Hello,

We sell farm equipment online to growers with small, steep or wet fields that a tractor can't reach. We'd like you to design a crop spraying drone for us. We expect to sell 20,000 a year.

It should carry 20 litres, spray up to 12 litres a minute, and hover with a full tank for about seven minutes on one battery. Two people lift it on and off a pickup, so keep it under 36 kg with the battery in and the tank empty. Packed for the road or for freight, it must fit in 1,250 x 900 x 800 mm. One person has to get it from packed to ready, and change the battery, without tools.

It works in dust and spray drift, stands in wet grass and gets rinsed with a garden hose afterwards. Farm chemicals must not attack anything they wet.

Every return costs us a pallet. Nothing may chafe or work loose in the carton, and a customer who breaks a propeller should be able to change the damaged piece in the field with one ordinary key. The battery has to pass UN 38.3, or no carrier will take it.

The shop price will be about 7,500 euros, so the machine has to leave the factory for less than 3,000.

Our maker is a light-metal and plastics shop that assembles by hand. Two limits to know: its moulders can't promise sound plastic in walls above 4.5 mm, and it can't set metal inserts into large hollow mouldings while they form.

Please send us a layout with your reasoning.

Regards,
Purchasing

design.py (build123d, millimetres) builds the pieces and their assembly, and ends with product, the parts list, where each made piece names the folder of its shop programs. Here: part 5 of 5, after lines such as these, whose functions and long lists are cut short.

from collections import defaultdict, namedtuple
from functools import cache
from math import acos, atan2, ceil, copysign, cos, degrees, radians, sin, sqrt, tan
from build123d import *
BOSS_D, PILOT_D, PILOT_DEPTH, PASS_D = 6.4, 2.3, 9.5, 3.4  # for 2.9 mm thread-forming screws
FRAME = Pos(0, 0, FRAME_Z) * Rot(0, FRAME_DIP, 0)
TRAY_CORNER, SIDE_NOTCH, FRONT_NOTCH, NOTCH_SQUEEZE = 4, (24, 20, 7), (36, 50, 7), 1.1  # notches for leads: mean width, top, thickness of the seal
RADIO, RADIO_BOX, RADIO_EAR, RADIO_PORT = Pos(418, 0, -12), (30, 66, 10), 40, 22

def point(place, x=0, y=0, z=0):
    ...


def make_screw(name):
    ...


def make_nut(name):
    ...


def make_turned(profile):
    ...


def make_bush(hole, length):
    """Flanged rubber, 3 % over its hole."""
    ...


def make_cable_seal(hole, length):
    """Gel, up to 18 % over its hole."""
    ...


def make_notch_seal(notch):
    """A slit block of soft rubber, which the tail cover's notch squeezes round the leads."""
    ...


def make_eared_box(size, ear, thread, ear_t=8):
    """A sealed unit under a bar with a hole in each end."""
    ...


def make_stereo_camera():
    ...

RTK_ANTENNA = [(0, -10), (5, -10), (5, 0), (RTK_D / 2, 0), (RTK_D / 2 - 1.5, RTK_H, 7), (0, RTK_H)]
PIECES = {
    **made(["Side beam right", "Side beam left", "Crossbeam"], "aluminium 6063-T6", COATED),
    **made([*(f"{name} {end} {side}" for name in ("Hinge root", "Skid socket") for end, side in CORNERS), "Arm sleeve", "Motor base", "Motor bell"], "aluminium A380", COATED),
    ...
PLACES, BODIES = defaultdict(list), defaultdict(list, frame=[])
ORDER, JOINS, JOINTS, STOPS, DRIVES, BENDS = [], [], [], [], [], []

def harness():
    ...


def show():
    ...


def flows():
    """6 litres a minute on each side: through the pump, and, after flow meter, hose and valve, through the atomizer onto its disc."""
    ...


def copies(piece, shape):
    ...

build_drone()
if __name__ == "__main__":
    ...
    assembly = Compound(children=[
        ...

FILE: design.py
        *copies("Stereo camera", make_stereo_camera()),  # Stereo camera
        *copies("Radio unit", make_eared_box(RADIO_BOX, RADIO_EAR, PASS_D, 2)),  # Radio unit
        *copies("RTK antenna", make_turned(RTK_ANTENNA)),  # RTK antenna
        *copies("Screw ISO4762 M5x16", make_screw("ISO4762 M5x16")),  # Screw ISO4762 M5x16
        *copies("Bush 12x3", make_bush(12, 3)),  # Bush 12x3
        *copies("Screw ISO7380 M4x10", make_screw("ISO7380 M4x10")),  # Screw ISO7380 M4x10
        *copies("Bush 25x3", make_bush(25, 3)),  # Bush 25x3
        *copies("Bush 36x4.8", make_bush(36, 4.8)),  # Bush 36x4.8
        *copies("Notch seal side", make_notch_seal(SIDE_NOTCH)),  # Notch seal side
        *copies("Notch seal front", make_notch_seal(FRONT_NOTCH)),  # Notch seal front
        *copies("Cable seal 10x6", make_cable_seal(10, 6)),  # Cable seal 10x6
        *copies("Cable seal 11x12", make_cable_seal(11, 12)),  # Cable seal 11x12
        *copies("Cable seal 18x6", make_cable_seal(18, 6)),  # Cable seal 18x6
        *copies("Cable seal 25x10", make_cable_seal(25, 10)),  # Cable seal 25x10
        *copies("Screw ISO7380 M6x35", make_screw("ISO7380 M6x35")),  # Screw ISO7380 M6x35
        *copies("Screw ISO7380 M4x12", make_screw("ISO7380 M4x12")),  # Screw ISO7380 M4x12
        *copies("Screw ISO7380 M5x35", make_screw("ISO7380 M5x35")),  # Screw ISO7380 M5x35
        *copies("Nut ISO7040 M5", make_nut("ISO7040 M5")),  # Nut ISO7040 M5
        *copies("Nut ISO4035 M5x0.5", make_nut("ISO4035 M5x0.5")),  # Nut ISO4035 M5x0.5
        *copies("Nut ISO7040 M6", make_nut("ISO7040 M6")),  # Nut ISO7040 M6
        *copies("Screw ISO4762 M5x12", make_screw("ISO4762 M5x12")),  # Screw ISO4762 M5x12
        *copies("Screw ISO7380 M3x8", make_screw("ISO7380 M3x8")),  # Screw ISO7380 M3x8
        *copies("Screw ISO7380 M3x6", make_screw("ISO7380 M3x6")),  # Screw ISO7380 M3x6
        *copies("Screw ISO7380 M5x60", make_screw("ISO7380 M5x60")),  # Screw ISO7380 M5x60
        *copies("Screw ISO4762 M5x10", make_screw("ISO4762 M5x10")),  # Screw ISO4762 M5x10
        *copies("Screw ISO4762 M4x12", make_screw("ISO4762 M4x12")),  # Screw ISO4762 M4x12
        *copies("Screw ISO4762 M3x16", make_screw("ISO4762 M3x16")),  # Screw ISO4762 M3x16
        *copies("Screw TAPPING 2.9x9.5", make_screw("TAPPING 2.9x9.5")),  # Screw TAPPING 2.9x9.5
        *copies("Screw ISO7380 M4x8", make_screw("ISO7380 M4x8")),  # Screw ISO7380 M4x8
        *copies("Screw ISO7380 M4x6", make_screw("ISO7380 M4x6")),  # Screw ISO7380 M4x6
        *copies("Nut ISO4035 M10", make_nut("ISO4035 M10")),  # Nut ISO4035 M10
        *copies("Screw TAPPING 2.9x13", make_screw("TAPPING 2.9x13")),  # Screw TAPPING 2.9x13
        *copies("Screw ISO7380 M5x12", make_screw("ISO7380 M5x12")),  # Screw ISO7380 M5x12
        *copies("Nut ISO4035 M12x0.75", make_nut("ISO4035 M12x0.75")),  # Nut ISO4035 M12x0.75
        *copies("Bush 16x4", make_bush(16, 4)),  # Bush 16x4
        *copies("Screw ISO4762 M4x35", make_screw("ISO4762 M4x35")),  # Screw ISO4762 M4x35
        *copies("Nut ISO4035 M6", make_nut("ISO4035 M6")),  # Nut ISO4035 M6
        *copies("Screw ISO7380 M5x14", make_screw("ISO7380 M5x14")),  # Screw ISO7380 M5x14
        *copies("Screw ISO7380 M8x20", make_screw("ISO7380 M8x20")),  # Screw ISO7380 M8x20
    ])
    product = {
        "name": "Crop spraying drone, 20 litres",
        "yearly": 20000,
        "pieces": PIECES,
        "bodies": BODIES,
        "joins": JOINS,
        "joints": JOINTS,
        "stops": STOPS,
        "bends": BENDS,
        "drives": DRIVES,
        "tools": [{"on": "Tank-1", "at": point(FRAME, 90, 0, 40), "payload_kg": 20}],
        "balances": True,
        # 52 V rail: 14 cells and a 200 A fuse in series, through the battery board's FETs, plug and socket to the power board; 105 A in hover, 290 A for seconds.
        #   The button on the battery wakes the cell monitor, which shuts those FETs; pressed again, it opens them and so cuts every drive.
        #   Before they shut, a small FET charges the drives' capacitors through resistors.
        #   Each rotor motor: three phase leads from bullet sockets on its speed controller, which holds them to 80 A by its shunt, is fed by two
        #   10 AWG wires and an XT90 plug, takes its orders by a CAN lead, senses the rotor from the back EMF, and makes its own 12 V, 0.5 A,
        #   for gate drivers and arm lamp.
        #   Each atomizer (3.8 A, fuse 7 A) and each pump (1.4 A) has its driver inside, and a lead with CAN: along the rear arm, or by the tank's plug
        #   (fuse 5 A), which also serves the flow meter and the float switch.
        # 12 V rails: two converters on the power board, 3.3 A each, with a fuse for every outlet; the left trunk lead takes both to the flight board.
        #   Flight rail, 1.2 A: flight controller, stereo camera, and the radio unit, which takes the pilot camera's lead and both rod antennas' coax.
        #   Work rail, 2.5 A: spray valves (a lead and a FET each), lock sensors and the three radars; by a diode it also backs up the flight controller.
        # 3.3 V rails: a regulator on each board, 0.5 A at most, for its controller; on the flight board also for inertial unit, compass, barometer,
        #   three weighing cells and two RTK receivers (coax from the tail). The battery's CAN is isolated, and its bus side has 5 V from behind the FETs.
        "cables": harness(),
        "order": ORDER,
        "show": show(),
        "carries": [{"on": ["Tank-1"], "newtons": 200}],
        "spec": {"grams": 32000, "volts": 52.2, "watts": 5600, "run_hours": 0.12, "size": [None, None, 640],
                 "flows": flows()},
    }
